Subject: Servo motor for our loading gantries

We build loading gantries for a large appliance manufacturer, who reopens our prices every January. We need a 750 W AC servo motor, 50,000 a year, at 120 euros delivered, with a way to come down 3 % a year.

It bolts to our gearboxes: 80 mm square flange, 70 h7 pilot 3 mm high, and four 6 mm holes on a 90 mm circle for M5 screws put in from the motor's side. The shaft is 19 h6 and stands 35 mm out, with a 6 mm keyway 25 mm long and an M5 end thread. Some axes will get a shaft seal, fitted from the front. Our cables carry JN8-pattern plugs for power and JN6-pattern plugs for feedback. We have 125 mm behind the mounting face and 105 mm from the underside to the top of the sockets. Mass: 2.6 kg at most.

It must give 2.4 N m lasting at 3,000 rpm, 7.1 N m peak and 6,000 rpm at most. The shaft end takes 392 N across its middle and 147 N pushing in. Rotor inertia may not pass 1.1 kg cm². Our drives run on 200 V three-phase, give 4.1 A lasting and 12.3 A peak, and can weaken the field. We need absolute position, 17 bits a turn, and turns counted with the power off from a 3.6 V battery in our cable. No holding brake.

It runs in still air of 40 °C on an aluminium plate of 250 x 250 x 6 mm, with the winding inside class B (130 °C). IP67 with the plugs on, except at the shaft.

We understand that you machine, wind, assemble and test in house, and buy from foundries, forges, press shops, moulders, extruders, sintering and spring makers, circuit board houses, platers and bearing dealers.

# The design

## What the brief fixes

The flange, shaft, sockets and drive current are given. At 4.1 A the motor must make 2.4 / 4.1 = 0.585 N m per ampere. At 6,000 rpm a ten-pole rotor alternates at 500 Hz, which calls for thin laminations.

The worst shaft load is 392 N, 17.5 mm in front of the mounting face. The bearing centres lie 10 and 79.7 mm behind the face, so the front bearing carries 392 × 97.2 / 69.7 = 547 N and the rear one 155 N.

## Fitting the motor into 125 mm

| Choice | Taken | Alternative | Why the alternative loses |
|---|---|---|---|
| Frame | Extruded tube between two cast shields | Cast pot with the flange in one piece | 1° of draft over 75 mm takes 1.3 mm of a 2.5 mm wall |
| Winding | Twelve slots, one coil on each tooth | Coils spread over several slots | End turns of some 15 mm instead of 6 make about 133 mm behind the face |
| Stator core | Closed ring, needle-wound | Twelve wound segments | More copper fits, but the segments must be joined and their bore trued; the price aim decides |
| Rotor | 41 mm over the magnets | 48 mm with a shorter stack | Inertia rises to about 1.3 kg cm² |
| Position | Line track plus chain code | Seventeen binary tracks | The finest marks would be under 0.001 mm |

The length behind the face is flange 8, collar 2, housing 74.8, bracket 4 and cover 26: 114.8 mm.

## Torque from 4.1 A

The stator is 128 sheets of 0.35 mm, 44.8 mm long, with a 42.2 mm bore. Each tooth carries 44 turns of 0.75 mm wire, and four coils in series make a phase. With about 0.363 mWb a pole, the linkage is 176 × 0.933 × 0.363 mWb = 0.0596 Wb, and 1.5 × 5 × 0.0596 × √2 gives 0.63 N m per ampere. Eight sheets fewer would give 0.59, too little once the magnets are hot. A phase has about 0.84 ohm cold, so copper loss is 3 × 4.1² × 0.84 = 42 W cold and about 60 W hot.

The two coils in a slot stay 1.9 mm apart, which passes a 1.5 mm needle. Where two phases meet, a folded film then fills this lane.

Ten poles and twelve slots cog every 6°. Two rows of magnets stand 3° apart to cancel most of it. The locating tab in the rotor sheet sits 1.5° off a pole, so turning the second pack over makes the stagger, and one press tool serves both rows. At 6,000 rpm a 5.2 g magnet pulls outwards with 38 N, under 0.2 MPa on its bond. Glass tape over the magnets is a second hold. The running gap is 0.4 mm.

## Holding the shaft when the aluminium is hot

A 6004 suits the 20 mm journal behind the 19 mm shaft end. Its equivalent load is 0.56 × 547 + 2.0 × 147 = 600 N. With a catalogue rating of 9.4 kN that gives about 21,000 h at 3,000 rpm. Bending at the grinding relief under this bearing's rear edge is about 14 MPa, and 12 MPa at the circlip groove. Even five times that for a sharp notch, 70 MPa, is low against the 250 MPa or so that C45 bears in rotating bending. Peak torque adds 5 MPa of shear.

The bearing is pressed into the flange with 0.02 mm, which warm aluminium loses after about 45 K. A steel retainer with three M2.5 screws therefore clamps the outer ring and takes the inward thrust. A chosen shim under the circlip removes slack at the inner ring. The rear 6002 slides in its seat against a 50 N wave washer, so the housing can grow.

The stator has 0.09 mm of shrink. At a housing temperature of 108 °C, about 0.07 mm is lost if the core is no hotter, so retaining compound backs it up.

The flange has a 30 mm bore, 5 mm deep, for a 20 x 30 x 5 seal. The shoulder behind it is bored 28.6 mm, so the 28 mm shim passes.

## Reading 17 bits on a moving shaft

An LED shines through a 36 mm glass disc and a grating onto a photodiode array. The disc has 256 lines and a code that names each line; dividing a line into 512 gives 131,072 steps. A ring magnet is there for counting turns on the battery, but the board's controller, turn counter and field sensors aren't in the model yet. The gap from disc to grating is 0.5 mm. Rated thrust takes about 0.2 mm of it through bearing play and give. The board is expected to reach about 93 °C, so its controller must be of a 105 °C grade.

## Pieces and how they are made at 50,000 a year

| Pieces | Material | Process and what it asks |
|---|---|---|
| Housing | 6063-T6 | Extruded, sawn, anodised, bored and faced; constant outline with screw ports |
| Flange, rear bracket | A380 | Die-cast with draft; bearing seat and spigot turned in one chucking |
| Bearing retainer | DC01 | Stamped, countersunk, zinc plated |
| Stator and rotor sheets | M270-35A | Progressive dies |
| Coils | Copper | Needle-wound and varnished |
| Liners, wedges, separators, labels | PET | Die-cut; liners and separators folded hot |
| End insulators, cover, two receptacles | PBT-GF30 V0 | Moulded; one insulator serves both ends |
| Encoder carrier | PPS-GF40 | Moulded without a slide |
| Connection ring, encoder board | FR4 | Circuit boards |
| Shaft | C45 | Turned, milled, ground between centres |
| Balance rings; encoder hub | 6061-T6; brass C360 | Turned |
| Contacts | Brass C260 | Cold-headed, gilt |
| Gaskets | Silicone sponge | Die-cut |

Bearings, magnets, glass tape, code disc, grating, LED, photodiode array, O-rings, shims, springs, key, plugs and screws are bought.

## Leads and seals

Three 0.75 mm² leads run from the power socket through a window to the connection ring, which links the coils in star. The earth lead goes to a tag on the rear bracket with its own screw. Anodising would cut the housing off from this earth, so its bore and end faces are machined afterwards, and each motor's earth path is tested. The earth pin stands 0.8 mm higher than the others, so it makes first. Seven thin wires join the encoder socket to the board, with enough length to lay the cover aside.

O-rings seal both spigots. Sponge gaskets, squeezed from 1.5 to 1 mm, seal the cover and the power socket. The frame's screws lie outside these seals.

## Assembly and service

1. Wind and varnish the stator with its connection ring, then lower it into the heated housing.
2. Screw on the power socket and solder its phase leads through the open rear end.
3. Fit bearing, retainer and rotor to the flange, then guide the rotor in on a fixture, against the magnets' pull.
4. Screw the earth tag to the bracket, lay in the wave washer and close the rear end.
5. Fit carrier, shim and hub, centre the disc on the turning shaft, and add the board.
6. Plug in the harness and close the cover.

The encoder can be reached by removing four screws. An M4 screw in the hub's thread jacks it off the shaft.

## Check against the brief

The costing and the yearly savings are still to be worked out. The model below doesn't have them, and they hold up its release, as do the encoder board's missing parts and the torque test when hot.

| Target | Verdict |
|---|---|
| Flange, shaft, plug patterns, seal seat | Met: 80 mm square, 70 x 3 mm pilot, 6 mm holes on 90 mm; shaft 19 mm, 35 mm out, keyway 6 x 25 mm, M5; seal bore 30 x 5 mm. Plug patterns not shown: check the sockets against drawings of the JN8 and JN6 plugs |
| 125 mm behind the face; 105 mm high | Met: 115 and 94 mm |
| 2.6 kg | Met: 2.4 kg |
| Inertia 1.1 kg cm² | Met by calculation: about 0.97 (sheets 0.36, magnets 0.36, shaft and the rest 0.25) |
| 2.4 N m at 4.1 A | To be tested hot at 3,000 rpm: with magnets at 120 °C, a third of the peak estimate below is 7.36 / 3 = 2.45, which leaves only 0.05 N m, or about 16 W, for drag. A core of 120 sheets would give 2.3 before drag. Core loss and the drag of bearings and shaft seal must be worked out; if they pass 16 W, the core needs more sheets |
| 7.1 N m at 12.3 A | Not shown yet, to be tested hot: a core of 120 sheets would give 7.2 with magnets at 80 °C, 7.05 at 100 °C and 6.9 at 120 °C, which they may near beside a winding at 124 °C. The 128 sheets bring 6.9 × 128 / 120 = 7.36, for 2.8 mm of length and 20 V more back-EMF. Under 4 % is to spare, from which drag and saturation have yet to be taken |
| 6,000 rpm | To be tested; back-EMF is about 325 V between lines, and more with cold magnets, against a 283 V bus, so it depends on field weakening, whose current must be calculated from the coils' inductance and kept within the drive's |
| 392 N and 147 N | Met for strength; grease life near 100 °C to be tested |
| 17 bits and turns | Not shown yet: the disc allows 17 bits, but the controller that divides its lines and the parts that count turns must be added to the board; then resolution, accuracy and turn counting are to be tested |
| Winding under 130 °C | To be tested; estimate 124 °C at most: 119 °C for 120 sheets, and no loss grows by more than 128 / 120, so 40 + 79 × 128 / 120 |
| IP67 except at the shaft | To be tested |
| 120 euros, less 3 % a year | Missed so far, as it is not costed; served by the extrusion, the closed core, and the shared insulator and rotor sheet. The cost must be worked out, and savings of 3 % found for every year, 3.6 euros in the first |

The main weakness is heat. On a plate of 170 x 160 mm the winding would reach an estimated 150 °C, so a smaller mount needs a lower load or moving air. The housing gets too hot to touch and carries a warning label. Where hands can reach it, the gantry needs a guard that lets air through. Without a brake, nothing holds the shaft when power is off. A lifting axis would drop its load, so it must have its own spring-applied brake.

design.py (build123d, millimetres) builds the pieces and their assembly, and ends with product, the parts list, where each made piece names the folder of its shop programs. Its other words: bodies: what moves as one, the first standing still; joins: how the copies of a body hold; joints: a tree, each at 0 in the pose drawn; cables: drawn only; order: each copy with the way it comes from, and how far; show: about six seconds of the product at work; stands: false if it is held, hung or bolted down; mounted: what a wall, door or bench holds; in_place: wound, tied or threaded where it sits; yearly: how many are made in a year; spec: the ratings, loads, sizes and flows of such a product; drives: what moves each axis; tools: tool points with their payload. Part 1 of 2:

FILE: design.py
"""750 W AC servo motor: 80 mm flange, 200 V, 3000 rpm, absolute encoder, no brake.

Pieces are built about the shaft's axis, z, with y up. Those behind the housing are built with z pointing aft.
"""

import functools
import math
import re

from build123d import *


# Frame
SQUARE = 80
SCOOP, SCOOP_R, RIDGE_R = 25.5, 8.5, 3.5  # the hollow at each corner that lets a key reach the mounting bolts
PORT = (35.5, 21)  # screw ports, in a pinwheel round the axis
PORT_D, PORT_THREAD = 3.3, 13  # M4 core size and depth of thread
DOWEL_AT, DOWEL_D, DOWEL_L = (16, -37), 2.5, 6
LEAD_IN = 0.4  # chamfer of seats and spigots
SLIP, DOWEL_FIT, DOWEL_PLAY = 0.05, 0.02, 0.2  # play of a spigot; a dowel is tight in the housing and only clocks the shield
MOULDED_PLAY, OPTICS_PLAY = 0.25, 0.1  # where a moulding is located, and where it carries the encoder's read head
STOCK, CAST_DRAFT, CORE_DRAFT = 0.5, 2, 3  # die castings: machining stock, draft outside and inside
CORD, GLAND_DEEP, GLAND_WIDE = 1.5, 1.2, 2  # O-rings and their grooves
SPIGOT_L, RIB_T, RIB_R, RIBS = 4.5, 3, 0.8, 6

# Front flange: the 80 mm servo flange with a 70 h7 pilot
FLANGE_T, FLANGE_R, COLLAR_T = 8, 6, 2
PILOT_D, PILOT_H = 70, 3
BOLT_CIRCLE, BOLT_HOLE = 90, 6
NOTCH_W, NOTCH_DEEP = 8.6, 5.4
SEAL_BORE = 30
SEAL_W, SEAL_STOP_D, SEAL_STOP_T = 5, 28.6, 1  # the bore takes the optional 20 x 30 x 5 oil seal, flush, against a shoulder that lets the shim and the spread circlip pass
FRONT_WALL, FRONT_BOSS_D, FRONT_RIB_END = 1.5, 48.6, 12  # depths behind the mounting face
FRONT_SPIGOT_BORE, CORING_D, CORING_L = 68, 5, 7.5
RETAINER_ID, RETAINER_OD, RETAINER_T, RETAINER_EAR, RETAINER_BLEND, RETAINER_SCREW_R = 38, 47, 2, 7.5, 2, 24.5
RETAINER_NIP = 0.15  # the bearing stands this far out of its boss, so that the retainer clamps it
RETAINER_HOLE, RETAINER_SINK, RETAINER_BOSS_D, RETAINER_THREAD = 3, 5.6, 5.6, 7  # ISO 10642 M2.5

# Housing
HOUSING_L = 74.8
EXTRUDED_BORE, STATOR_BORE, REAR_BORE = 73.2, 75, 74
WINDOW = (13.4, 7.5)  # for the motor leads
WINDOW_R = 2.5
FOIL = 0.15  # labels; their print is left off
WARNING_SIDE, WARNING_R, WARNING_AT = 17.5, 1.5, (-45, -3)
RATING = (44, 26)

# Rear bracket
BRACKET_T = 4
REAR_BOSS_D, REAR_BOSS_END, REAR_FLOOR, REAR_RIB_H = 38, 14.5, 3, 2.5  # depths before the rear face
REAR_SPIGOT_BORE, HUB_PASSAGE = 67, 14
REGISTER_D, REGISTER_H = 21, 1.5  # centres the encoder carrier
EARTH_R, EARTH_ANGLE, EARTH_BOSS_D, EARTH_BOSS_H = 27, 280, 6, 1

# Stations along the shaft, from the mounting face
HOUSING_Z = -FLANGE_T - COLLAR_T
REAR_Z = HOUSING_Z - HOUSING_L - BRACKET_T
POWER_Z = -75.3
FRONT_BEARING_Z, STACK_Z = -4, -25

# Bearings: bore, outside, width, outside of the inner ring, bore of the outer ring, ball
FRONT_BEARING = (20, 42, 12, 27, 36, 6.35)  # 6004
REAR_BEARING = (15, 32, 9, 20.4, 27, 4.76)  # 6002
SEAT_FIT, FLANGE_FIT, FLOAT_FIT = 0.01, 0.02, 0.02  # k5 on the shaft, N7 in the flange, and the play of the floating outer ring
WAVE_OD, WAVE_ID, WAVE_T, WAVE_H = 31.6, 26.4, 0.4, 1.6  # 2.5 mm high when free, 50 N as fitted
WAVE_PRESS = 0.15  # it stands this far into both seats
SHAFT_CLIP_T, SHAFT_CLIP_GROOVE, SHAFT_CLIP_SLOT = 1.2, 19, 1.3  # DIN 471 20 x 1.2
BEARING_SHIM = (28, 20, 0.3)  # DIN 988, chosen from 0.1 to 0.5 thick to leave no slack under the circlip

# Shaft: 19 h6 with a DIN 6885 keyway
SHAFT_D, SHAFT_OUT, SHAFT_STEP = 19, 35, 3.5
KEY_W, KEY_L, KEYWAY_L, KEYWAY_DEEP, KEYWAY_ANGLE = 6, 22, 25, 3.5, 162
KEY_FIT = 0.02  # P9
END_THREAD, STUB_THREAD = 10, 8  # depths of the M5 and the M3
SHOULDER_D, CORE_SEAT_D, NECK_D, STUB_D, STUB_OUT = 25, 22, 18.5, 8, 5
CORE_KEY_W, CORE_KEY_H, CORE_KEY_PLAY, CORE_KEYWAY_DEEP = 4, 1.2, 0.05, 1.5  # the tab in the rotor's laminations, and its keyway
RELIEF_W, RELIEF_DEEP = 1.3, 0.2  # run-outs for the grinding wheel

# Stator: twelve slots
LAMINATION_T, LAMINATIONS, SLOTS = 0.35, 128, 12
STACK = LAMINATIONS * LAMINATION_T
SLOT_PITCH = 360 / SLOTS
SHRINK_FIT, STATOR_ID = 0.09, 42.2
TOOTH_W, SLOT_TOP, SLOT_FLOOR, SLOT_MOUTH, SLOT_R = 6.4, 22.1, 33.9, 2.8, 0.5
PEG_D, PEG_L, PEG_R, PEGS = 2, 2.5, 34.7, 4
LINER_T, WEDGE_W = 0.25, 4.4  # polyester film
CUFF = 2.3  # liners and wedges stand this far out of the core at both ends: 2.5 mm of creepage
NEEDLE_LANE = 1.9  # stays free down the middle of each slot for the 1.5 mm winding needle, and then takes the phase separator
SEPARATOR_OUT = 5  # beyond the core at both ends
INSULATOR_OD, CAP_R, CAP_WALL, LIP_H, LIP_GAP, FENCE_H, FENCE_GAP, FILM_PLAY = 72, 0.7, 1.4, 5.2, 3.2, 6.5, 8, 0.05
POST_D, POST_R = 1.7, 35.05  # they clock the connection ring
COPPER, WIRE, WIRE_PITCH = 0.75, 0.8, 0.81  # magnet wire, bare and over its enamel
LAYER_STEP = 0.7  # each layer lies in the grooves of the one below, half a place further on
LAYERS = (range(13), (12.2, *range(11, -1, -1)), range(11), range(6, -1, -1))  # the places of the 44 turns, counted in from the first; the second layer starts a little wide
FIRST_TURN, START_LEAD = 33, (33.8, -0.5)  # from the axis, along and across the tooth
RING_T, RING_ID, TAIL_HOLE = 1.2, 40, 1.0  # no lead can slip between its bore and the rear bearing's boss
RING_NOTCHES, RING_NOTCH_FLOOR = ((-2.6, 7.4), (5.9, 3.4)), 32.2  # place and width, for the phase leads and the earth lead
RING_TONGUE, RING_TONGUE_R = 34.6, 0.8  # the tongue between the notches ends at its coil's pad, clear of the leads that leave the potting over it
PHASE_R, PHASE_ANGLES, PHASE_HOLE = 24.4, (116, 101, 86), 1.3  # pads of U, V and W
LEAD_D = 1.4  # 0.75 mm2 in ETFE

# Rotor: ten poles in two rows, half a cogging period apart
POLES, ROW_SHIFT = 10, 3
CORE_D, CORE_PLAY, SPACER_W, SPACER_H, SPACER_R = 34, 0.04, 0.8, 0.5, 0.2  # the play takes retaining compound
CORE_HOLE_D, CORE_HOLE_R, CORE_HOLES = 2, 13.6, 5
MAGNET_T, MAGNET_EDGE, MAGNET_L, WRAP_T = 3.5, 1.7, 22.3, 0.2
BALANCE_D, BALANCE_T, BALANCE_FIT = 38, 3, 0.06

# Encoder: heights are aft of the bracket's rear face
HUB_D, HUB_FLANGE_D, HUB_NOSE_D, HUB_START, HUB_WEB = 13, 20, 7.9, -2.5, 2.5
JACK_THREAD = 4  # the hub's M3 screw passes through it; an M4 screw pushes the hub off
SHIM = (6, 3, 0.5)  # DIN 988, chosen from 0.1 to 1 thick to set the gap between disc and grating
DISC_D, DISC_ID, DISC_T, DISC_H = 36, 16, 1, 7
CODE_BITS, CODE_R, LINES_R, TRACK_W, CENTRING_R, MARK_DEEP = 8, 14.3, 16.3, 1.6, 17.5, 0.05
GRATING_WINDOW = (1, 3)  # narrower than a track, so that the read head may stand 0.3 off
TURN_MAGNET = (12, 8, 3)
CARRIER_D, CARRIER_T, SHIELD_ID, SHIELD_T, SHIELD_H = 54, 2, 38, 1.5, 9.5
CARRIER_SCREW_R, CARRIER_SCREW_ANGLES = 23.8, (90, 210, 320)  # uneven, so that the carrier fits one way only
PILLAR_D, PILLAR_R, PILLAR_ANGLE, PILLAR_H = 5.4, 22.6, 30, 12
BOARD_PEG_D, BOARD_PEG_R, BOARD_PEG_ANGLES = 2, 21.8, (65, 230)  # they locate the board, one way only
OPTICS_AT, LED_D, LED_H, LED_SLOT = (-15.3, 0), 4.7, 4.5, 3
GRATING, GRATING_GAP, ARRAY = (5, 6, 1), 0.5, (6, 8)  # rated thrust takes 0.2 of the gap at most
ENCODER_BOARD_D, ENCODER_BOARD_ID, BOARD_T, BOARD_HOLE = 52, 7, 1.6, 2.4
PLUG_PITCH, PLUG_H, SOCKET_DEEP = 1.25, 3.4, 4.2
HARNESS_SOCKET_AT, LED_SOCKET_AT = (-10, -11), (-19, 0)

# Encoder cover
COVER_L, COVER_HALF, COVER_WALL, DRAFT = 26, 39.8, 2.5, 1
COVER_SHOULDER, COVER_LEDGE, COVER_STEP = 24.8, 30.4, 15.8
COVER_SLOPE = (29.3, 26)  # where the slope between shoulder and ledge starts and ends
POCKET, POCKET_R, POCKET_H, POCKET_BLEND, LUG_H = (29, 14.5), 5, 9.4, 2, 7.4
SINK, SINK_AT = (7.5, 7), (33, 18.5)  # corings in the rear face
LUG_CORING_D, LUG_CORING = 2.6, (18, 32.6)  # corings under the lugs
GASKET_T, GASKET_SEAT = 1.5, 1  # both gaskets: closed-cell silicone sponge, squeezed by a third
BOSS_AT, BOSS_W, BOSS_L, BOSS_TOP = (-14.5, 14), 21, 12.6, 49
BOSS_FRONT, BOSS_EAVE, ARCH_TOP = 5, 44, 43
INSERT_PITCH, INSERT_D, INSERT_L = (16.6, 8), 3, 4

# Receptacles: JN8 pattern for power, JN6 pattern for the encoder
BASE, BASE_T, BASE_R, LOBE_R = (26.5, 17.5), 4.5, 2, 5.3
BASE_SCREW, BASE_SEAT, PLUG_HOLES = 11.2, 2.6, (22.4, 12)
POWER_SHROUD, POWER_SHROUD_H, SHROUD_WALL, SHROUD_R = (14.6, 7.4), 4.5, 0.9, 0.6
MOAT, MOAT_L = 1, 13  # a slot along each long side of the shroud
PLUG_KEY, PLUG_KEY_SUNK = (1.6, 1.2), 0.5  # the rib on the mouth's rear wall lets the plug in one way only
POWER_PITCH, POWER_PIN_D, POWER_PIN_H, EARTH_AHEAD = 3, 1, 4, 0.8  # the earth pin stands higher, so it makes first and breaks last
POWER_FLOOR, POWER_COLLAR, POWER_TAIL = 2.5, (1.8, 0.6), 2.6
POWER_GASKET, POWER_GASKET_R = (17.8, 13.5), 3
SKIRT_L, SKIRT_PLAY, SKIRT_WALL = 2.6, 0.4, 0.8  # it locates the receptacle, and is the well in which the solder joints are potted
BASE_PEG_AT, BASE_PEG_D, BASE_PEG_L = (-11.2, -6), 1.8, 1.5  # it lets the receptacle onto the housing one way only
BASE_THREAD, BASE_DRILLED = 3, 3.6  # M2, blind, since the screws stand outside the gasket
SIGNAL_SHROUD, SIGNAL_SHROUD_H, SIGNAL_BODY_H = (10.4, 7.4), 5, 4
SIGNAL_PITCH, SIGNAL_PIN_D, SIGNAL_PIN_H = 2.1, 0.6, 3.9
SIGNAL_FLOOR, SIGNAL_COLLAR, SIGNAL_TAIL = 3, (1.1, 0.4), 2

STACK_END = STACK_Z - STACK
CAP_T = CUFF + CAP_R
RING_Z = STACK_END - FENCE_H - RING_T
REAR_BEARING_Z = REAR_Z + REAR_FLOOR + WAVE_H
BOARD_TOP = PILLAR_H + BOARD_T
LOW = (Align.CENTER, Align.CENTER, Align.MIN)
HIGH = (Align.CENTER, Align.CENTER, Align.MAX)


def polar(radius, angle):
    return radius * math.cos(math.radians(angle)), radius * math.sin(math.radians(angle))


def turned(point, angle):
    spot = Vector(*point[:2]).rotate(Axis.Z, angle)
    return spot.X, spot.Y


def pinwheel(x, y):
    """A place and its three like, a quarter turn apart."""
    return [(x, y), (-y, x), (-x, -y), (y, -x)]


def lean(height, angle):
    return height * math.tan(math.radians(angle))


def outline(corners, plane=Plane.XY):
    """A closed outline through corners (x, y) or (x, y, radius)."""
    with BuildSketch() as shape:
        with BuildLine():
            Polyline(*[corner[:2] for corner in corners], close=True)
        make_face()
        for x, y, radius in (corner for corner in corners if len(corner) > 2 and corner[2]):
            fillet(shape.vertices().sort_by_distance((x, y, 0))[0], radius)
    face = shape.sketch.face()
    return plane * (face if face.normal_at().Z > 0 else -face)


def drafted(shape, height, angle):
    """A flat outline drawn up along z, with its walls leaning in."""
    with BuildPart() as prism:
        extrude(shape, amount=height, dir=(0, 0, 1))
        draft(prism.faces().filter_by(Plane.XY, reverse=True), Plane.XY.offset(shape.center().Z), angle)
    return prism.part


def four_times(quarter):
    """The corners of an outline from those of its first quarter."""
    return [(*pinwheel(x, y)[k], radius) for k in range(4) for x, y, radius in quarter]


def section(corners):
    """Half a section (radius, z), to be revolved."""
    return outline(corners, Plane.XZ)


def drilled(d, depth, core=None, beyond=0):
    """A blind hole down from z = 0 with the drill's point; a tapped one runs on at its core size."""
    core = core or d
    steps = [(d / 2, -depth), (core / 2, -depth)] if beyond else []
    return Solid.revolve(section([(0, 0), (d / 2, 0), *steps, (core / 2, -depth - beyond), (0, -depth - beyond - lean(core / 2, 20))]), 360, Axis.Z)


FRAME_CORNERS = four_times([(SQUARE / 2, SCOOP, RIDGE_R), (SCOOP, SCOOP, SCOOP_R), (SCOOP, SQUARE / 2, RIDGE_R)])
FRONT_SCREWS = pinwheel(-PORT[0], PORT[1])  # also the cover's screws, which see the frame from aft
REAR_SCREWS = pinwheel(*PORT)
BOLTS = [polar(BOLT_CIRCLE / 2, 45 + 90 * k) for k in range(4)]
CARRIER_SCREWS = [polar(CARRIER_SCREW_R, angle) for angle in CARRIER_SCREW_ANGLES]
RETAINER_SCREWS = [polar(RETAINER_SCREW_R, 120 * k) for k in range(3)]  # on ribs, and between two coils
BOARD_PEGS = [polar(BOARD_PEG_R, angle) for angle in BOARD_PEG_ANGLES]
PILLARS = [polar(PILLAR_R, PILLAR_ANGLE + 120 * k) for k in range(3)]
EARTH_AT = polar(EARTH_R, EARTH_ANGLE)


# ---------------------------------------------------------------- frame


def spigot(d, face):
    """Outline of a spigot from its tip to the joint face, and the z of its O-ring."""
    r, tip = (d - SLIP) / 2, face - SPIGOT_L
    return [(r - LEAD_IN, tip), (r, tip + LEAD_IN), (r, face)], face - 1 - GLAND_WIDE / 2


def groove(d_in, d_out, z, width):
    return section([(d_in / 2, z), (d_out / 2, z), (d_out / 2, z + width), (d_in / 2, z + width)])


FRONT_SPIGOT, FRONT_RING_Z = spigot(STATOR_BORE, HOUSING_Z)
REAR_SPIGOT, REAR_RING_Z = spigot(REAR_BORE, -BRACKET_T)
FRONT_SEAT_END = FRONT_BEARING_Z - FRONT_BEARING[2]
FRONT_BOSS_END = -FRONT_SEAT_END - RETAINER_NIP
SEAL_FLOOR = PILOT_H - SEAL_W
FLANGE_FACE = [(SEAL_BORE / 2 + LEAD_IN, PILOT_H), (PILOT_D / 2 - LEAD_IN, PILOT_H), (PILOT_D / 2, PILOT_H - LEAD_IN), (PILOT_D / 2, 0)]
FRONT_SEAT_R = (FRONT_BEARING[1] - FLANGE_FIT) / 2
FLANGE_BORE = [
    (FRONT_SEAT_R + LEAD_IN, -FRONT_BOSS_END), (FRONT_SEAT_R, -FRONT_BOSS_END + LEAD_IN), (FRONT_SEAT_R, FRONT_BEARING_Z),
    (FRONT_BEARING[4] / 2, FRONT_BEARING_Z), (FRONT_BEARING[4] / 2, SEAL_FLOOR - SEAL_STOP_T), (SEAL_STOP_D / 2, SEAL_FLOOR - SEAL_STOP_T),
    (SEAL_STOP_D / 2, SEAL_FLOOR), (SEAL_BORE / 2, SEAL_FLOOR), (SEAL_BORE / 2, PILOT_H - LEAD_IN),
]
BRACKET_FACE = [(HUB_PASSAGE / 2, REGISTER_H), (REGISTER_D / 2 - LEAD_IN, REGISTER_H), (REGISTER_D / 2, REGISTER_H - LEAD_IN), (REGISTER_D / 2, 0)]
REAR_SEAT_R = (REAR_BEARING[1] + FLOAT_FIT) / 2
BRACKET_BORE = [(REAR_SEAT_R + LEAD_IN, -REAR_BOSS_END), (REAR_SEAT_R, -REAR_BOSS_END + LEAD_IN), (REAR_SEAT_R, -REAR_FLOOR), (HUB_PASSAGE / 2, -REAR_FLOOR)]


def trough(boss_d, boss_end, spigot_bore, spigot_end, floor):
    """The cored ring between an end shield's bearing boss and its spigot."""
    inner, outer = boss_d / 2, spigot_bore / 2
    return section([
        (inner, boss_end), (inner + lean(floor - boss_end, CORE_DRAFT), floor, 1.5), (outer - lean(floor - spigot_end, CORE_DRAFT), floor, 1.5),
        (outer, spigot_end), (outer, boss_end),
    ])


def rib(boss_d, spigot_bore, floor, end):
    """A drafted rib across the trough."""
    with BuildPart() as web:
        with BuildSketch(Plane.YZ.offset(boss_d / 2 - 0.5)):
            with Locations((0, floor + 1)):
                Trapezoid(RIB_T + 1, floor + 1 - end, 90 - CORE_DRAFT, rotation=180, align=(Align.CENTER, Align.MIN))
        extrude(amount=(spigot_bore - boss_d) / 2 + 1)
    return web.part


@functools.cache
def flange_casting():
    """The flange as it leaves the die."""
    front, rear, tip, boss = PILOT_H + STOCK, HOUSING_Z - STOCK, HOUSING_Z - SPIGOT_L - STOCK, -FRONT_BOSS_END - STOCK
    seat, floor = (FRONT_BEARING[1] - STOCK) / 2, FRONT_BEARING_Z - STOCK
    with BuildPart() as casting:
        with BuildSketch(Plane.XY.offset(-FLANGE_T)):
            RectangleRounded(SQUARE, SQUARE, FLANGE_R)
        extrude(amount=FLANGE_T + STOCK, taper=CAST_DRAFT)
        extrude(-outline(FRAME_CORNERS, Plane.XY.offset(-FLANGE_T)), amount=COLLAR_T + STOCK, taper=CAST_DRAFT)
        revolve(section([
            (0, front), (PILOT_D / 2 + STOCK, front), (PILOT_D / 2 + STOCK + 0.2, STOCK), (STATOR_BORE / 2 + STOCK + 0.3, rear),
            (STATOR_BORE / 2 + STOCK, tip), (FRONT_SPIGOT_BORE / 2, tip), (FRONT_SPIGOT_BORE / 2, boss), (0, boss),
        ]), Axis.Z)
        revolve(trough(FRONT_BOSS_D, boss, FRONT_SPIGOT_BORE, tip, -FRONT_WALL), Axis.Z, mode=Mode.SUBTRACT)
        with PolarLocations(0, RIBS):
            add(rib(FRONT_BOSS_D, FRONT_SPIGOT_BORE, -FRONT_WALL, -FRONT_RIB_END))
        fillet(casting.edges(Select.NEW), RIB_R)
        with Locations(*[(x, y, boss) for x, y in RETAINER_SCREWS]):
            Cone(RETAINER_BOSS_D / 2, RETAINER_BOSS_D / 2 + lean(-boss, CAST_DRAFT), -boss, align=LOW)
        revolve(section([
            (0, boss), (seat, boss), (seat - lean(floor - boss, 2.5), floor, 1), (SEAL_STOP_D / 2 - STOCK / 2, floor),
            (SEAL_STOP_D / 2 - STOCK / 2 - lean(front - floor, 4), front), (0, front),
        ]), Axis.Z, mode=Mode.SUBTRACT)
        with BuildSketch(Plane.XY.offset(-NOTCH_DEEP)):  # notches for the screw heads
            with PolarLocations(0, 4):
                with Locations((-PORT[0] - NOTCH_W / 2, PORT[1])):
                    SlotCenterToCenter(NOTCH_W - lean(NOTCH_DEEP, CORE_DRAFT), NOTCH_W - lean(NOTCH_DEEP, CORE_DRAFT))
        extrude(amount=NOTCH_DEEP + STOCK, taper=-CORE_DRAFT, mode=Mode.SUBTRACT)
        with Locations(*[(x, y, STOCK) for x, y in BOLTS]):  # cored leads for the drill
            Cone(BOLT_HOLE / 2 - 0.8, BOLT_HOLE / 2 - 0.25, FLANGE_T + STOCK, align=HIGH, mode=Mode.SUBTRACT)
        with Locations(*[(x, y, rear) for x, y in REAR_SCREWS]):  # corings in the joint face
            Cone(CORING_D / 2, CORING_D / 2 - lean(CORING_L, 4), CORING_L, align=LOW, mode=Mode.SUBTRACT)
    return casting.part


def make_front_flange():
    with BuildPart() as flange:
        add(flange_casting())
        revolve(section([
            *FLANGE_FACE, (SQUARE, 0), (SQUARE, HOUSING_Z), *FRONT_SPIGOT[::-1], (FRONT_SPIGOT_BORE / 2 - 2, FRONT_SPIGOT[0][1]),
            (FRONT_SPIGOT_BORE / 2 - 2, -FRONT_BOSS_END), *FLANGE_BORE,
        ]), Axis.Z, mode=Mode.INTERSECT)
        revolve(groove(STATOR_BORE - 2 * GLAND_DEEP, STATOR_BORE, FRONT_RING_Z - GLAND_WIDE / 2, GLAND_WIDE), Axis.Z, mode=Mode.SUBTRACT)
        with Locations(*[Location((x, y, -FRONT_BOSS_END), (180, 0, 0)) for x, y in RETAINER_SCREWS]):
            add(drilled(2.5, RETAINER_THREAD, 2.05, 1.5), mode=Mode.SUBTRACT)
        with Locations(*BOLTS):
            CounterSinkHole(BOLT_HOLE / 2, BOLT_HOLE / 2 + LEAD_IN, FLANGE_T + 1, 90)
        with Locations(*FRONT_SCREWS):
            Hole(4.5 / 2)
        with Locations(Location((*DOWEL_AT, HOUSING_Z), (180, 0, 0))):
            add(drilled(DOWEL_D + DOWEL_PLAY, DOWEL_L / 2 + 1), mode=Mode.SUBTRACT)
    return flange.part


def make_bearing_retainer():
    with BuildPart() as retainer:
        with BuildSketch() as plate:
            Circle(RETAINER_OD / 2)
            with Locations(*RETAINER_SCREWS):
                Circle(RETAINER_EAR / 2)
            fillet([v for v in plate.vertices() if abs(math.hypot(v.X, v.Y) - RETAINER_OD / 2) < 0.01], RETAINER_BLEND)
            Circle(RETAINER_ID / 2, mode=Mode.SUBTRACT)
        extrude(amount=RETAINER_T)
        with Locations(*[(x, y, RETAINER_T) for x, y in RETAINER_SCREWS]):
            CounterSinkHole(RETAINER_HOLE / 2, RETAINER_SINK / 2, counter_sink_angle=90)
    return retainer.part


STATOR_STOP = STACK_END - HOUSING_Z
HOUSING_BORE = [
    (STATOR_BORE / 2 + LEAD_IN, 0), (STATOR_BORE / 2, -2 * LEAD_IN), (STATOR_BORE / 2, STATOR_STOP), (REAR_BORE / 2, STATOR_STOP),
    (REAR_BORE / 2, -HOUSING_L + 2 * LEAD_IN), (REAR_BORE / 2 + LEAD_IN, -HOUSING_L),
]
HOUSING_TOP = Plane((0, SQUARE / 2, POWER_Z - HOUSING_Z), x_dir=(1, 0, 0), z_dir=(0, 1, 0))
HOUSING_END = Plane((0, 0, -HOUSING_L), x_dir=(-1, 0, 0), z_dir=(0, 0, -1))


def make_housing():
    with BuildPart() as housing:
        with BuildSketch():
            add(outline(FRAME_CORNERS))
            with Locations(*FRONT_SCREWS, *REAR_SCREWS):
                Circle(PORT_D / 2, mode=Mode.SUBTRACT)
        extrude(amount=-HOUSING_L)
        revolve(section([(0, 0), *HOUSING_BORE, (0, -HOUSING_L)]), Axis.Z, mode=Mode.SUBTRACT)
        for end, screws in ((Plane.XY, FRONT_SCREWS), (HOUSING_END, REAR_SCREWS)):
            with Locations(end):
                with Locations(*screws):
                    Hole(4 / 2, PORT_THREAD)
                with Locations(DOWEL_AT):
                    add(drilled(DOWEL_D - DOWEL_FIT, DOWEL_L / 2 + 0.5), mode=Mode.SUBTRACT)
        with BuildSketch(HOUSING_TOP):
            RectangleRounded(*WINDOW, WINDOW_R)
        extrude(amount=-8, mode=Mode.SUBTRACT)
        with Locations(HOUSING_TOP):
            with GridLocations(2 * BASE_SCREW, 0, 2, 1):
                add(drilled(2, BASE_THREAD, 1.6, BASE_DRILLED - BASE_THREAD), mode=Mode.SUBTRACT)
            with Locations(BASE_PEG_AT):
                add(drilled(BASE_PEG_D + SKIRT_PLAY, BASE_PEG_L + 0.5), mode=Mode.SUBTRACT)
    return housing.part


@functools.cache
def bracket_casting():
    """The rear bracket as it leaves the die."""
    back, joint, tip, boss = REGISTER_H + STOCK, -BRACKET_T - STOCK, -BRACKET_T - SPIGOT_L - STOCK, -REAR_BOSS_END - STOCK
    seat, floor = REAR_SEAT_R - STOCK / 2, -REAR_FLOOR - STOCK
    with BuildPart() as casting:
        add(drafted(outline(FRAME_CORNERS, Plane.XY.offset(joint)), BRACKET_T + 2 * STOCK, CAST_DRAFT))
        revolve(section([
            (0, back), (REGISTER_D / 2 + STOCK, back), (REGISTER_D / 2 + STOCK + 0.2, STOCK), (REAR_BORE / 2 + STOCK + 0.3, joint),
            (REAR_BORE / 2 + STOCK, tip), (REAR_SPIGOT_BORE / 2, tip), (REAR_SPIGOT_BORE / 2, boss), (0, boss),
        ]), Axis.Z)
        revolve(trough(REAR_BOSS_D, boss, REAR_SPIGOT_BORE, tip, -BRACKET_T), Axis.Z, mode=Mode.SUBTRACT)
        with PolarLocations(0, RIBS):
            add(rib(REAR_BOSS_D, REAR_SPIGOT_BORE, -BRACKET_T, -BRACKET_T - REAR_RIB_H))
        fillet(casting.edges(Select.NEW), RIB_R)
        with Locations((*EARTH_AT, -BRACKET_T)):
            Cone(EARTH_BOSS_D / 2, EARTH_BOSS_D / 2 + lean(EARTH_BOSS_H, 5), EARTH_BOSS_H, align=HIGH)
        revolve(section([
            (0, boss), (seat, boss), (seat - lean(floor - boss, CORE_DRAFT), floor, 1), (HUB_PASSAGE / 2 - STOCK, floor),
            (HUB_PASSAGE / 2 - STOCK - lean(back - floor, 4.5), back), (0, back),
        ]), Axis.Z, mode=Mode.SUBTRACT)
    return casting.part


def make_rear_bracket():
    with BuildPart() as bracket:
        add(bracket_casting())
        revolve(section([
            *BRACKET_FACE, (SQUARE, 0), (SQUARE, -BRACKET_T), *REAR_SPIGOT[::-1], (REAR_SPIGOT_BORE / 2 - 2, REAR_SPIGOT[0][1]),
            (REAR_SPIGOT_BORE / 2 - 2, -REAR_BOSS_END), *BRACKET_BORE,
        ]), Axis.Z, mode=Mode.INTERSECT)
        revolve(groove(REAR_BORE - 2 * GLAND_DEEP, REAR_BORE, REAR_RING_Z - GLAND_WIDE / 2, GLAND_WIDE), Axis.Z, mode=Mode.SUBTRACT)
        for places, d in ((REAR_SCREWS, 4.5), (FRONT_SCREWS, 3), (CARRIER_SCREWS, 2.5), ([EARTH_AT], 3), ([DOWEL_AT], DOWEL_D + DOWEL_PLAY)):
            with Locations(*places):
                Hole(d / 2)
    return bracket.part


WARNING_CORNERS = [(*polar(WARNING_SIDE / math.sqrt(3), 90 + 120 * k), WARNING_R) for k in range(3)]
RATING_CORNERS = [(sx * RATING[0] / 2, sy * RATING[1] / 2, WARNING_R) for sx, sy in pinwheel(1, 1)]


def make_warning_label():
    with BuildPart() as label:
        extrude(outline(WARNING_CORNERS), amount=FOIL)
    return label.part


def make_rating_label():
    with BuildPart() as label:
        extrude(outline(RATING_CORNERS), amount=FOIL)
    return label.part


# ---------------------------------------------------------------- stator


def flank(u, inset=0):
    """Half the slot's width, u from the axis."""
    return lean(u, SLOT_PITCH / 2) - (TOOTH_W / 2 + inset) / math.cos(math.radians(SLOT_PITCH / 2))


def both_sides(half):
    return [(u, -v, radius) for u, v, radius in half] + half[::-1]


def liner_face(inset):
    """The liner covers floor and flanks, and its lips turn in over the wedge as far as the needle's lane."""
    floor, top = SLOT_FLOOR - inset, SLOT_TOP + LINER_T + inset
    return both_sides([(top, NEEDLE_LANE / 2 + FILM_PLAY, 0), (top, flank(top, inset), SLOT_R - inset), (floor, flank(floor, inset), SLOT_R - inset)])


SLOT_CORNERS = both_sides([
    (STATOR_ID / 2 - 1.5, SLOT_MOUTH / 2, 0), (SLOT_TOP, SLOT_MOUTH / 2, 0), (SLOT_TOP, flank(SLOT_TOP), SLOT_R), (SLOT_FLOOR, flank(SLOT_FLOOR), SLOT_R),
])
LINER_OUTSIDE, LINER_INSIDE = liner_face(0), liner_face(LINER_T)
LINER_L, SEPARATOR_L = STACK + 2 * CUFF, STACK + 2 * SEPARATOR_OUT
PHASE_SLOTS = [2 * SLOT_PITCH * k for k in range(SLOTS // 2)]  # where two phases meet
TEETH = [SLOT_PITCH * (k + 0.5) for k in range(SLOTS)]
PEG_PLACES = [polar(PEG_R, 45 + 360 / PEGS * k) for k in range(PEGS)]
POST_ANGLES = (-4, 176, 266)


def make_stator_lamination():
    with BuildPart() as lamination:
        with BuildSketch():
            Circle((STATOR_BORE + SHRINK_FIT) / 2)
            Circle(STATOR_ID / 2, mode=Mode.SUBTRACT)
            with PolarLocations(0, SLOTS):
                add(outline(SLOT_CORNERS), mode=Mode.SUBTRACT)
            with Locations(*PEG_PLACES):
                Circle(PEG_D / 2, mode=Mode.SUBTRACT)
        extrude(amount=LAMINATION_T)
    return lamination.part


def make_slot_liner():
    with BuildPart() as liner:
        extrude(outline(LINER_OUTSIDE + LINER_INSIDE[::-1]), amount=LINER_L)
    return liner.part


def make_slot_wedge():
    with BuildPart() as wedge:
        Box(LINER_L, WEDGE_W, LINER_T, align=LOW)
    return wedge.part


SEPARATOR_TIP, SEPARATOR_FOLD = SLOT_TOP + LINER_T, SLOT_FLOOR - LINER_T - NEEDLE_LANE / 2


def make_phase_separator():
    """Film folded double: the fold stands on the slot's floor, and a leg springs against each coil."""
    with BuildPart() as separator:
        with BuildSketch():
            SlotCenterPoint((SEPARATOR_TIP, 0), (SEPARATOR_FOLD, 0), NEEDLE_LANE)
            SlotCenterPoint((SEPARATOR_TIP, 0), (SEPARATOR_FOLD, 0), NEEDLE_LANE - 2 * LINER_T, mode=Mode.SUBTRACT)
            split(bisect_by=Plane.YZ.offset(SEPARATOR_TIP))
        extrude(amount=SEPARATOR_L)
    return separator.part


@functools.cache
def cap_corings():
    with BuildPart() as corings:
        with BuildSketch():
            with PolarLocations((SLOT_TOP + SLOT_FLOOR) / 2 + 0.5, SLOTS, TEETH[0]):
                RectangleRounded(SLOT_FLOOR - SLOT_TOP - CAP_WALL, TOOTH_W - 2 * CAP_WALL, 0.8)
        extrude(amount=CAP_T - CAP_WALL, taper=DRAFT)
    return corings.part


def make_end_insulator():
    """Its caps stand between the liners' cuffs and carry the wire over them."""
    floor, half, top = SLOT_FLOOR + FILM_PLAY, TOOTH_W / 2 - FILM_PLAY, SLOT_TOP - FILM_PLAY
    lip = [(*turned((u, -v), SLOT_PITCH / 2), 0) for u, v in ((STATOR_ID / 2 - 1.5, LIP_GAP / 2), (top, LIP_GAP / 2), (top, flank(SLOT_TOP)))]
    crown = half - lean(CAP_T, DRAFT)
    with BuildPart() as insulator:
        with BuildSketch() as ring:
            Circle(INSULATOR_OD / 2)
            RegularPolygon(floor, SLOTS, major_radius=False, rotation=TEETH[0], mode=Mode.SUBTRACT)
        extrude(amount=CUFF)
        with BuildSketch(Plane.XY.offset(CUFF)):  # the fence behind the coils, open at each tooth for the start of the wire
            add(ring.sketch)
            with PolarLocations(floor, SLOTS, TEETH[0]):
                Rectangle(FENCE_GAP, FENCE_GAP, mode=Mode.SUBTRACT)
        extrude(amount=FENCE_H - CUFF, taper=DRAFT)
        with BuildPart(mode=Mode.PRIVATE) as tooth:
            extrude(outline([(-half, 0), (half, 0), (crown, CAP_T, CAP_R / 2), (-crown, CAP_T, CAP_R / 2)], Plane.YZ.offset(SLOT_TOP - 0.7)), amount=PEG_R - SLOT_TOP + 1)
            with BuildSketch():  # the lip that keeps the coil out of the bore
                add(outline(both_sides(lip)))
                Circle(STATOR_ID / 2 + 0.05, mode=Mode.SUBTRACT)
            extrude(amount=LIP_H, taper=DRAFT / 2)
        with PolarLocations(0, SLOTS, TEETH[0]):
            add(tooth.part)
        add(cap_corings(), mode=Mode.SUBTRACT)
        with Locations(*PEG_PLACES):
            Cone(PEG_D / 2 - 0.25, PEG_D / 2 - 0.15, PEG_L, align=HIGH)
        with Locations(*[(*polar(POST_R, angle), FENCE_H) for angle in POST_ANGLES]):
            Cone(POST_D / 2, POST_D / 2 - 0.1, RING_T, align=LOW)
    return insulator.part


def coil_corners():
    """The wire's way round its tooth, corner by corner, with the bend radius at each. It steps along the tooth at the rear end, where the layers cross and can't nest."""
    side, end, tail = TOOTH_W / 2 + LINER_T, STACK / 2 + CAP_T, -STACK / 2 - FENCE_H - RING_T - 0.5
    turns = [(FIRST_TURN - WIRE_PITCH * (place + layer % 2 / 2), layer) for layer, places in enumerate(LAYERS) for place in places]
    rear, radius = -end - WIRE_PITCH / 2, CAP_R + WIRE_PITCH / 2
    corners = [(Vector(*START_LEAD, tail), 0), (Vector(*START_LEAD, rear), radius)]
    for (x, layer), (next_x, next_layer) in zip(turns, turns[1:] + turns[-1:]):
        build = WIRE_PITCH / 2 + LAYER_STEP * layer
        corners.append((Vector(x, -side - build, rear), radius))  # it climbs to the next layer in this bend
        radius = CAP_R + build
        rear = -end - WIRE_PITCH * (0.5 + (layer if abs(next_x - x) < 2 * WIRE_PITCH else next_layer))  # it jumps to the short top layer over the one below
        corners += [(Vector(x, y, z), radius) for y, z in ((-side - build, end + build), (side + build, end + build), (side + build, rear))]
    return corners[:-1] + [(Vector(x, side + build, tail), 0)]


def side_steps(leg):
    """The step to the next place, which the two bends of a leg share; the short step to a new layer is all in the first, and the long jump runs slanting instead."""
    step = leg.X if abs(leg.X) < 2 * WIRE_PITCH else 0
    second = math.copysign(WIRE_PITCH / 2, step) if abs(step) > 0.8 * WIRE_PITCH else 0
    return Vector(step - second, 0, 0), Vector(second, 0, 0)


def make_coil():
    corners = coil_corners()
    with BuildPart() as coil:
        with BuildLine() as way:
            edges, here = [], corners[0][0]
            for (before, _), (corner, radius), (after, _) in zip(corners, corners[1:], corners[2:]):
                come, go = ((leg - side_steps(leg)[0] - side_steps(leg)[1]).normalized() * radius for leg in (corner - before, after - corner))
                start, end = corner - come - side_steps(corner - before)[1], corner + go + side_steps(after - corner)[0]
                flat = end - start == come + go
                edges += [Edge.make_line(here, start), Edge.make_tangent_arc(start, come, end) if flat else Edge.make_bezier(start, start + come * 0.55, end - go * 0.55, end)]
                here = end
            add([*edges, Edge.make_line(here, corners[-1][0])])
        with BuildSketch(Plane(corners[0][0])):
            Circle(WIRE / 2)
        sweep(path=way.wire())
    return coil.part


COIL_STARTS = [turned(START_LEAD, angle) for angle in TEETH]
COIL_ENDS = [turned(tuple(coil_corners()[-1][0]), angle) for angle in TEETH]
PHASE_PADS = [polar(PHASE_R, angle) for angle in PHASE_ANGLES]
POST_SLOT = POST_D + 0.3


def make_connection_ring():
    (first, _), (second, _) = RING_NOTCHES
    with BuildPart() as ring:
        with BuildSketch() as board:
            Circle(INSULATOR_OD / 2)
            Circle(RING_ID / 2, mode=Mode.SUBTRACT)
            with Locations(*[Location(polar(POST_R + POST_SLOT, 180 - angle), 180 - angle) for angle in POST_ANGLES]):  # the rear insulator is turned over
                SlotCenterToCenter(2 * POST_SLOT, POST_SLOT, mode=Mode.SUBTRACT)
            for x, width in RING_NOTCHES:
                with Locations((x, INSULATOR_OD / 2)):
                    RectangleRounded(width, INSULATOR_OD - 2 * RING_NOTCH_FLOOR, 1.5, mode=Mode.SUBTRACT)
            with Locations((first, RING_TONGUE)):
                Rectangle(second - first, INSULATOR_OD / 2 - RING_TONGUE + 1, align=Align.MIN, mode=Mode.SUBTRACT)
            fillet([v for v in board.vertices() if abs(v.Y - RING_TONGUE) < 0.01 and first < v.X < second], RING_TONGUE_R)
            with Locations(*COIL_STARTS, *COIL_ENDS):
                Circle(TAIL_HOLE / 2, mode=Mode.SUBTRACT)
            with Locations(*PHASE_PADS):
                Circle(PHASE_HOLE / 2, mode=Mode.SUBTRACT)
        extrude(amount=RING_T)
    return ring.part


# ---------------------------------------------------------------- rotor

FRONT_JOURNAL, REAR_JOURNAL = FRONT_BEARING[0] + SEAT_FIT, REAR_BEARING[0] + SEAT_FIT
CORE_SEAT_Z, CORE_SEAT_END = STACK_Z + BALANCE_T, STACK_END - BALANCE_T - 1
REAR_SHOULDER_Z, REAR_JOURNAL_END, STUB_END = REAR_BEARING_Z + REAR_BEARING[2], REAR_BEARING_Z - LEAD_IN, REAR_Z - STUB_OUT
SHAFT_CLIP_Z = FRONT_BEARING_Z + BEARING_SHIM[2]
CORE_KEYWAY_END = STACK_Z + CORE_KEY_W / 2


def shaft_front(stock=0):
    """From the tip to the shoulder; stock lies on the faces that are ground."""
    end, journal = SHAFT_D / 2 + stock, FRONT_JOURNAL / 2 + stock
    return [
        (SHAFT_D / 2 - 0.5, SHAFT_OUT), (end, SHAFT_OUT - 0.5 - stock), (end, SHAFT_STEP + 0.8), (journal, SHAFT_STEP), (journal, FRONT_SEAT_END),
        (SHOULDER_D / 2 - LEAD_IN, FRONT_SEAT_END), (SHOULDER_D / 2, FRONT_SEAT_END - LEAD_IN),
    ]


def shaft_rear(stock=0):
    """From the encoder stub to the shoulder."""
    stub, journal, seat = (STUB_D - SEAT_FIT) / 2, REAR_JOURNAL / 2, CORE_SEAT_D / 2
    return [
        (stub - LEAD_IN, STUB_END), (stub + stock, STUB_END + LEAD_IN + stock), (stub + stock, REAR_JOURNAL_END),
        (journal - LEAD_IN, REAR_JOURNAL_END), (journal + stock, REAR_JOURNAL_END + LEAD_IN + stock), (journal + stock, REAR_SHOULDER_Z),
        (NECK_D / 2 - LEAD_IN, REAR_SHOULDER_Z), (NECK_D / 2, REAR_SHOULDER_Z + LEAD_IN), (NECK_D / 2, CORE_SEAT_END),
        (seat - LEAD_IN, CORE_SEAT_END), (seat, CORE_SEAT_END + 1), (seat, CORE_SEAT_Z), (SHOULDER_D / 2, CORE_SEAT_Z),
    ]


# Grooves: diameter at the root, rear flank, width
SHAFT_GROOVES = [
    (SHAFT_CLIP_GROOVE, SHAFT_CLIP_Z + SHAFT_CLIP_T - SHAFT_CLIP_SLOT, SHAFT_CLIP_SLOT),
    (FRONT_BEARING[0] - 2 * RELIEF_DEEP, FRONT_SEAT_END, RELIEF_W),
    (REAR_BEARING[0] - 2 * RELIEF_DEEP, REAR_SHOULDER_Z - RELIEF_W, RELIEF_W),
    (STUB_D - 2 * RELIEF_DEEP, REAR_JOURNAL_END - RELIEF_W, RELIEF_W),
]
# End holes: thread, core size, depth of thread, drilled beyond, centre cone
TIP_HOLE, STUB_HOLE = (5, 4.2, END_THREAD, 3, 6.4), (3, 2.5, STUB_THREAD, 2, 4)


def make_shaft():
    with BuildPart() as shaft:
        revolve(section([(0, SHAFT_OUT), *shaft_front(), *shaft_rear()[::-1], (0, STUB_END)]), Axis.Z)
        for root, z, width in SHAFT_GROOVES:
            revolve(groove(root, SHOULDER_D + 1, z, width), Axis.Z, mode=Mode.SUBTRACT)
        with BuildSketch(Plane((SHAFT_D / 2 - KEYWAY_DEEP, 0, SHAFT_OUT), x_dir=(0, 0, 1), z_dir=(1, 0, 0))):
            SlotOverall(2 * KEYWAY_L, KEY_W - KEY_FIT)
        extrude(amount=KEY_W, mode=Mode.SUBTRACT)
        with BuildSketch(Plane((CORE_SEAT_D / 2 - CORE_KEYWAY_DEEP, 0, CORE_SEAT_END), x_dir=(0, 0, 1), z_dir=(1, 0, 0))):
            SlotOverall(2 * (CORE_KEYWAY_END - CORE_SEAT_END), CORE_KEY_W)
        extrude(amount=CORE_KEY_W, mode=Mode.SUBTRACT)
        for end, (d, core, depth, beyond, centre) in ((Pos(0, 0, SHAFT_OUT), TIP_HOLE), (Location((0, 0, STUB_END), (180, 0, 0)), STUB_HOLE)):
            with Locations(end):
                add(drilled(d, depth, core, beyond), mode=Mode.SUBTRACT)
                Cone(0, centre / 2, lean(centre / 2, 60), align=HIGH, mode=Mode.SUBTRACT)
    return shaft.part


CORE_HOLE_PLACES = [polar(CORE_HOLE_R, 360 / CORE_HOLES * (k + 0.5)) for k in range(CORE_HOLES)]
CORE_BORE = CORE_SEAT_D + CORE_PLAY
POLE_OFFSET = -ROW_SHIFT / 2  # from the tab: the second pack is turned over, which staggers the rows


def make_rotor_lamination():
    with BuildPart() as lamination:
        with BuildSketch():
            Circle(CORE_D / 2)
            with PolarLocations(CORE_D / 2, POLES, 180 / POLES + POLE_OFFSET):  # spacers between the magnets
                RectangleRounded(2 * SPACER_H, SPACER_W, SPACER_R)
            Circle(CORE_BORE / 2, mode=Mode.SUBTRACT)
            with Locations((CORE_BORE / 2, 0)):  # the tab
                RectangleRounded(2 * CORE_KEY_H, CORE_KEY_W - CORE_KEY_PLAY, SPACER_R)
            with Locations(*CORE_HOLE_PLACES):
                Circle(CORE_HOLE_D / 2, mode=Mode.SUBTRACT)
        extrude(amount=LAMINATION_T)
    return lamination.part


def make_magnet():
    seat, side = CORE_D / 2, -SPACER_W / 2 - 0.05
    heel = math.sqrt(seat**2 - side**2)
    (x0, y0), (x1, y1) = (turned((along, side), 180 / POLES) for along in (heel, heel + MAGNET_EDGE))
    with BuildPart() as magnet:
        with BuildSketch():
            with BuildLine():
                ThreePointArc((x0, -y0), (seat, 0), (x0, y0))
                Line((x0, y0), (x1, y1))
                ThreePointArc((x1, y1), (seat + MAGNET_T, 0), (x1, -y1))  # the crown
                Line((x1, -y1), (x0, -y0))
            make_face()
        extrude(amount=MAGNET_L)
    return magnet.part


def make_magnet_wrap():
    with BuildPart() as wrap:
        revolve(groove(CORE_D + 2 * MAGNET_T, CORE_D + 2 * (MAGNET_T + WRAP_T), 0, STACK), Axis.Z)
    return wrap.part


BALANCE_BORE = CORE_SEAT_D - BALANCE_FIT


def make_balance_ring():
    with BuildPart() as ring:
        revolve(groove(BALANCE_BORE, BALANCE_D, 0, BALANCE_T), Axis.Z)
        chamfer(ring.edges().filter_by(GeomType.CIRCLE), LEAD_IN)
    return ring.part


# ---------------------------------------------------------------- encoder

HUB_TOP = DISC_H + DISC_T + TURN_MAGNET[2]
HUB_FLOOR = STUB_OUT + SHIM[2]
HUB_SCREW_SEAT, HUB_RECESS = HUB_FLOOR + HUB_WEB, 6
HUB_REAR = [
    (HUB_NOSE_D / 2 - 0.3, HUB_TOP), (HUB_NOSE_D / 2, HUB_TOP - 0.3), (HUB_NOSE_D / 2, DISC_H + DISC_T), (DISC_ID / 2 - 0.35, DISC_H + DISC_T),
    (DISC_ID / 2 - 0.05, DISC_H + DISC_T - 0.3), (DISC_ID / 2 - 0.05, DISC_H), (HUB_FLANGE_D / 2, DISC_H),
]
HUB_FRONT = [(HUB_D / 2 - LEAD_IN, HUB_START), (HUB_D / 2, HUB_START + LEAD_IN), (HUB_D / 2, DISC_H - 1.5), (HUB_FLANGE_D / 2, DISC_H - 1.5)]
HUB_BORE = [(STUB_D / 2 + LEAD_IN, HUB_START), (STUB_D / 2 + SEAT_FIT / 2, HUB_START + LEAD_IN), (STUB_D / 2 + SEAT_FIT / 2, HUB_FLOOR)]


def make_encoder_hub():
    with BuildPart() as hub:
        revolve(section([(0, HUB_TOP), *HUB_REAR, *HUB_FRONT[::-1], *HUB_BORE, (0, HUB_FLOOR)]), Axis.Z)
        with Locations((0, 0, HUB_TOP)):
            CounterBoreHole(JACK_THREAD / 2, HUB_RECESS / 2, HUB_TOP - HUB_SCREW_SEAT)
    return hub.part


def chain_code():
    """A ring of 256 bits in which each word of eight neighbours stands once."""
    bits, seen = "0" * CODE_BITS, {"0" * CODE_BITS}
    while len(bits) < 2**CODE_BITS:
        bits += "0" if bits[1 - CODE_BITS:] + "1" in seen else "1"
        seen.add(bits[-CODE_BITS:])
    return bits


def track_mark(radius, start, cells):
    """A clear window in the chrome; start and cells count in lines of the fine track."""
    cell = 360 / 2**CODE_BITS
    return Rot(0, 0, start * cell) * Face.revolve(Edge.make_line((radius - TRACK_W / 2, 0), (radius + TRACK_W / 2, 0)), cells * cell, Axis.Z)


def make_code_disc():
    """The code track names the line under the read head, and the line's sine and cosine divide it into 512: 17 bits a turn."""
    with BuildPart() as disc:
        revolve(groove(DISC_ID, DISC_D, 0, DISC_T), Axis.Z)
        with BuildSketch(Plane.XY.offset(DISC_T)):
            add([track_mark(CODE_R, run.start(), len(run[0])) for run in re.finditer("1+", chain_code())])
            add([track_mark(LINES_R, line, 0.5) for line in range(2**CODE_BITS)])
        extrude(amount=MARK_DEEP, dir=(0, 0, -1), mode=Mode.SUBTRACT)
        revolve(groove(2 * CENTRING_R, 2 * CENTRING_R + 0.2, DISC_T - MARK_DEEP, MARK_DEEP), Axis.Z, mode=Mode.SUBTRACT)  # a camera centres the disc by this circle
    return disc.part

def make_encoder_carrier():
    with BuildPart() as carrier:
        with BuildSketch():
            Circle(CARRIER_D / 2)
            Circle((REGISTER_D + OPTICS_PLAY) / 2, mode=Mode.SUBTRACT)
            with Locations(*CARRIER_SCREWS):
                Circle(2.9 / 2, mode=Mode.SUBTRACT)
        extrude(amount=CARRIER_T)
        chamfer(carrier.edges().filter_by(GeomType.CIRCLE).group_by(Axis.Z)[0].sort_by(SortBy.RADIUS)[-2], LEAD_IN)
        slant = lean(SHIELD_H - CARRIER_T, DRAFT)
        revolve(section([  # the light shield round the disc
            (SHIELD_ID / 2 - slant, CARRIER_T), (SHIELD_ID / 2 + SHIELD_T + slant, CARRIER_T), (SHIELD_ID / 2 + SHIELD_T, SHIELD_H), (SHIELD_ID / 2, SHIELD_H),
        ]), Axis.Z)
        with Locations(*[(x, y, CARRIER_T) for x, y in PILLARS]):
            Cone(PILLAR_D / 2 + lean(PILLAR_H - CARRIER_T, DRAFT), PILLAR_D / 2, PILLAR_H - CARRIER_T, align=LOW)
        with Locations(*[(x, y, PILLAR_H) for x, y in PILLARS]):
            Cone(0.85, 0.95, 6, align=HIGH, mode=Mode.SUBTRACT)
        with Locations(*PILLARS):
            Cone(1.4, 1.3, PILLAR_H - 7.5, align=LOW, mode=Mode.SUBTRACT)
        with Locations(*[(x, y, CARRIER_T) for x, y in BOARD_PEGS]):
            peg, post = (BOARD_PEG_D - OPTICS_PLAY) / 2, PILLAR_H - CARRIER_T - 0.3
            Cone(peg + 0.6 + lean(post, DRAFT), peg + 0.6, post, align=LOW)
            Cylinder(peg, BOARD_TOP - CARRIER_T, align=LOW)
        chamfer(carrier.edges().group_by(Axis.Z)[-1], 0.3)
        with Locations((*OPTICS_AT, CARRIER_T)):  # the LED's socket
            Cone(LED_D / 2 + 1.8, LED_D / 2 + 1.7, LED_H - 1, align=LOW)
            Cone((LED_D + MOULDED_PLAY) / 2 - 0.05, (LED_D + MOULDED_PLAY) / 2, LED_H - 1, align=LOW, mode=Mode.SUBTRACT)
        with BuildSketch(Plane.XY.offset(CARRIER_T)):  # the way out for its leads
            with Locations(OPTICS_AT):
                Rectangle(8, LED_SLOT, align=(Align.MAX, Align.CENTER))
        extrude(amount=SHIELD_H, taper=-DRAFT, mode=Mode.SUBTRACT)
    return carrier.part


def make_encoder_board():
    with BuildPart() as board:
        with BuildSketch():
            Circle(ENCODER_BOARD_D / 2)
            Circle(ENCODER_BOARD_ID / 2, mode=Mode.SUBTRACT)
            with Locations(*PILLARS):
                Circle(BOARD_HOLE / 2, mode=Mode.SUBTRACT)
            with Locations(*BOARD_PEGS):
                Circle(BOARD_PEG_D / 2, mode=Mode.SUBTRACT)
        extrude(amount=BOARD_T)
    return board.part


def make_led():
    with BuildPart() as led:
        Cylinder(LED_D / 2, LED_H, align=LOW)
        fillet(led.edges().group_by(Axis.Z)[-1], 1.2)
    return led.part


def make_grating():
    with BuildPart() as glass:
        Box(*GRATING, align=LOW)
        with GridLocations(LINES_R - CODE_R, 0, 2, 1):  # a window over each track; their slits are left out
            Box(*GRATING_WINDOW, MARK_DEEP, align=LOW, mode=Mode.SUBTRACT)
    return glass.part


GRATING_H = DISC_H + DISC_T + GRATING_GAP


def make_photodiode_array():
    with BuildPart() as array:
        Box(*ARRAY, PILLAR_H - GRATING_H - GRATING[2], align=LOW)
    return array.part


def socket_width(ways):
    return (ways - 1) * PLUG_PITCH + 3


def make_socket(ways):
    """A keyed side-entry socket; its mouth faces -y."""
    with BuildPart() as socket:
        Box(socket_width(ways), SOCKET_DEEP, PLUG_H, align=LOW)
        with Locations((0, -0.5, PLUG_H / 2)):
            add(make_plug(ways), mode=Mode.SUBTRACT)
    return socket.part


def make_plug(ways):
    with BuildPart() as plug:
        with Locations((0, -0.75, 0)):
            Box(socket_width(ways) - 1.2, SOCKET_DEEP + 0.5, PLUG_H - 1.2)
        with Locations((0, -0.75, PLUG_H / 2 - 0.6)):  # the key
            Box(1, SOCKET_DEEP + 0.5, 0.6)
    return plug.part


# ---------------------------------------------------------------- cover and receptacles

COVER_CORNERS = four_times([
    (COVER_HALF, COVER_SHOULDER, 3), (COVER_SLOPE[0], COVER_SHOULDER, 3), (COVER_SLOPE[1], COVER_LEDGE, 4), (COVER_STEP, COVER_LEDGE, 2.5), (COVER_STEP, COVER_HALF, 2.5),
])
RIM = Plane.XY.offset(GASKET_SEAT)
BOSS_PLANE = Plane((BOSS_AT[0], BOSS_TOP, BOSS_AT[1]), x_dir=(1, 0, 0), z_dir=(0, 1, 0))
BOSS_FOOT = COVER_HALF - 3.3
INSERT_PLACES = [(sx * INSERT_PITCH[0] / 2, sy * INSERT_PITCH[1] / 2) for sx, sy in pinwheel(1, 1)]


def rim_corners(inset):
    """The cover's sealing rim, which runs inside the screws."""
    return four_times([
        (COVER_HALF - inset, POCKET[1] - inset, 1.5), (POCKET[0] - inset, POCKET[1] - inset, POCKET_R + inset), (POCKET[0] - inset, COVER_LEDGE - inset, 7.5 - inset),
        (COVER_STEP - inset, COVER_LEDGE - inset, 2.5 + inset), (COVER_STEP - inset, COVER_HALF - inset, 1.5),
    ])


@functools.cache
def cover_room():
    with BuildPart() as room:
        add(drafted(outline(rim_corners(COVER_WALL), RIM), COVER_L - COVER_WALL - GASKET_SEAT, DRAFT))
        fillet(room.edges().group_by(Axis.Z)[-1], 0.8)
    return room.part


@functools.cache
def cover_pockets():
    """Room for the heads of the bracket's screws; the top one runs on as an arch under the boss."""
    far, high = COVER_HALF + 0.8, COVER_SHOULDER + 2
    with BuildPart() as pockets:
        with BuildSketch(RIM):
            with PolarLocations(0, 4):
                add(outline([(*POCKET, POCKET_R), (far, POCKET[1]), (far, high), (POCKET[0], high)]))
            with Locations((-POCKET[1], COVER_HALF)):
                Rectangle(8, ARCH_TOP - COVER_HALF, align=(Align.MAX, Align.MIN))
        extrude(amount=POCKET_H - GASKET_SEAT, taper=DRAFT)
        roofs = pockets.edges().group_by(Axis.Z)[-1]
        fillet([edge for corner in pinwheel(*POCKET) for edge in roofs.sort_by_distance((*corner, POCKET_H))[:3]], POCKET_BLEND)
        with BuildSketch(Plane.XY.offset(POCKET_H)):  # a coring beside the well
            with Locations((-COVER_SHOULDER + 2.9, COVER_HALF - 4)):
                SlotOverall(8, 2, rotation=90)
        extrude(amount=7, taper=DRAFT)
    return pockets.part


@functools.cache
def cover_well():
    """The encoder receptacle's seat, and the shaft under it for the harness."""
    with BuildPart() as well:
        with BuildSketch(BOSS_PLANE):
            RectangleRounded(SIGNAL_SHROUD[0] + MOULDED_PLAY, SIGNAL_SHROUD[1] + MOULDED_PLAY, 1)
        extrude(amount=-SIGNAL_BODY_H, taper=DRAFT)
        with BuildSketch(BOSS_PLANE):
            RectangleRounded(SIGNAL_SHROUD[0] - 1, SIGNAL_SHROUD[1] - 1, 1)
        extrude(amount=COVER_SHOULDER - BOSS_TOP, taper=DRAFT)
    return well.part
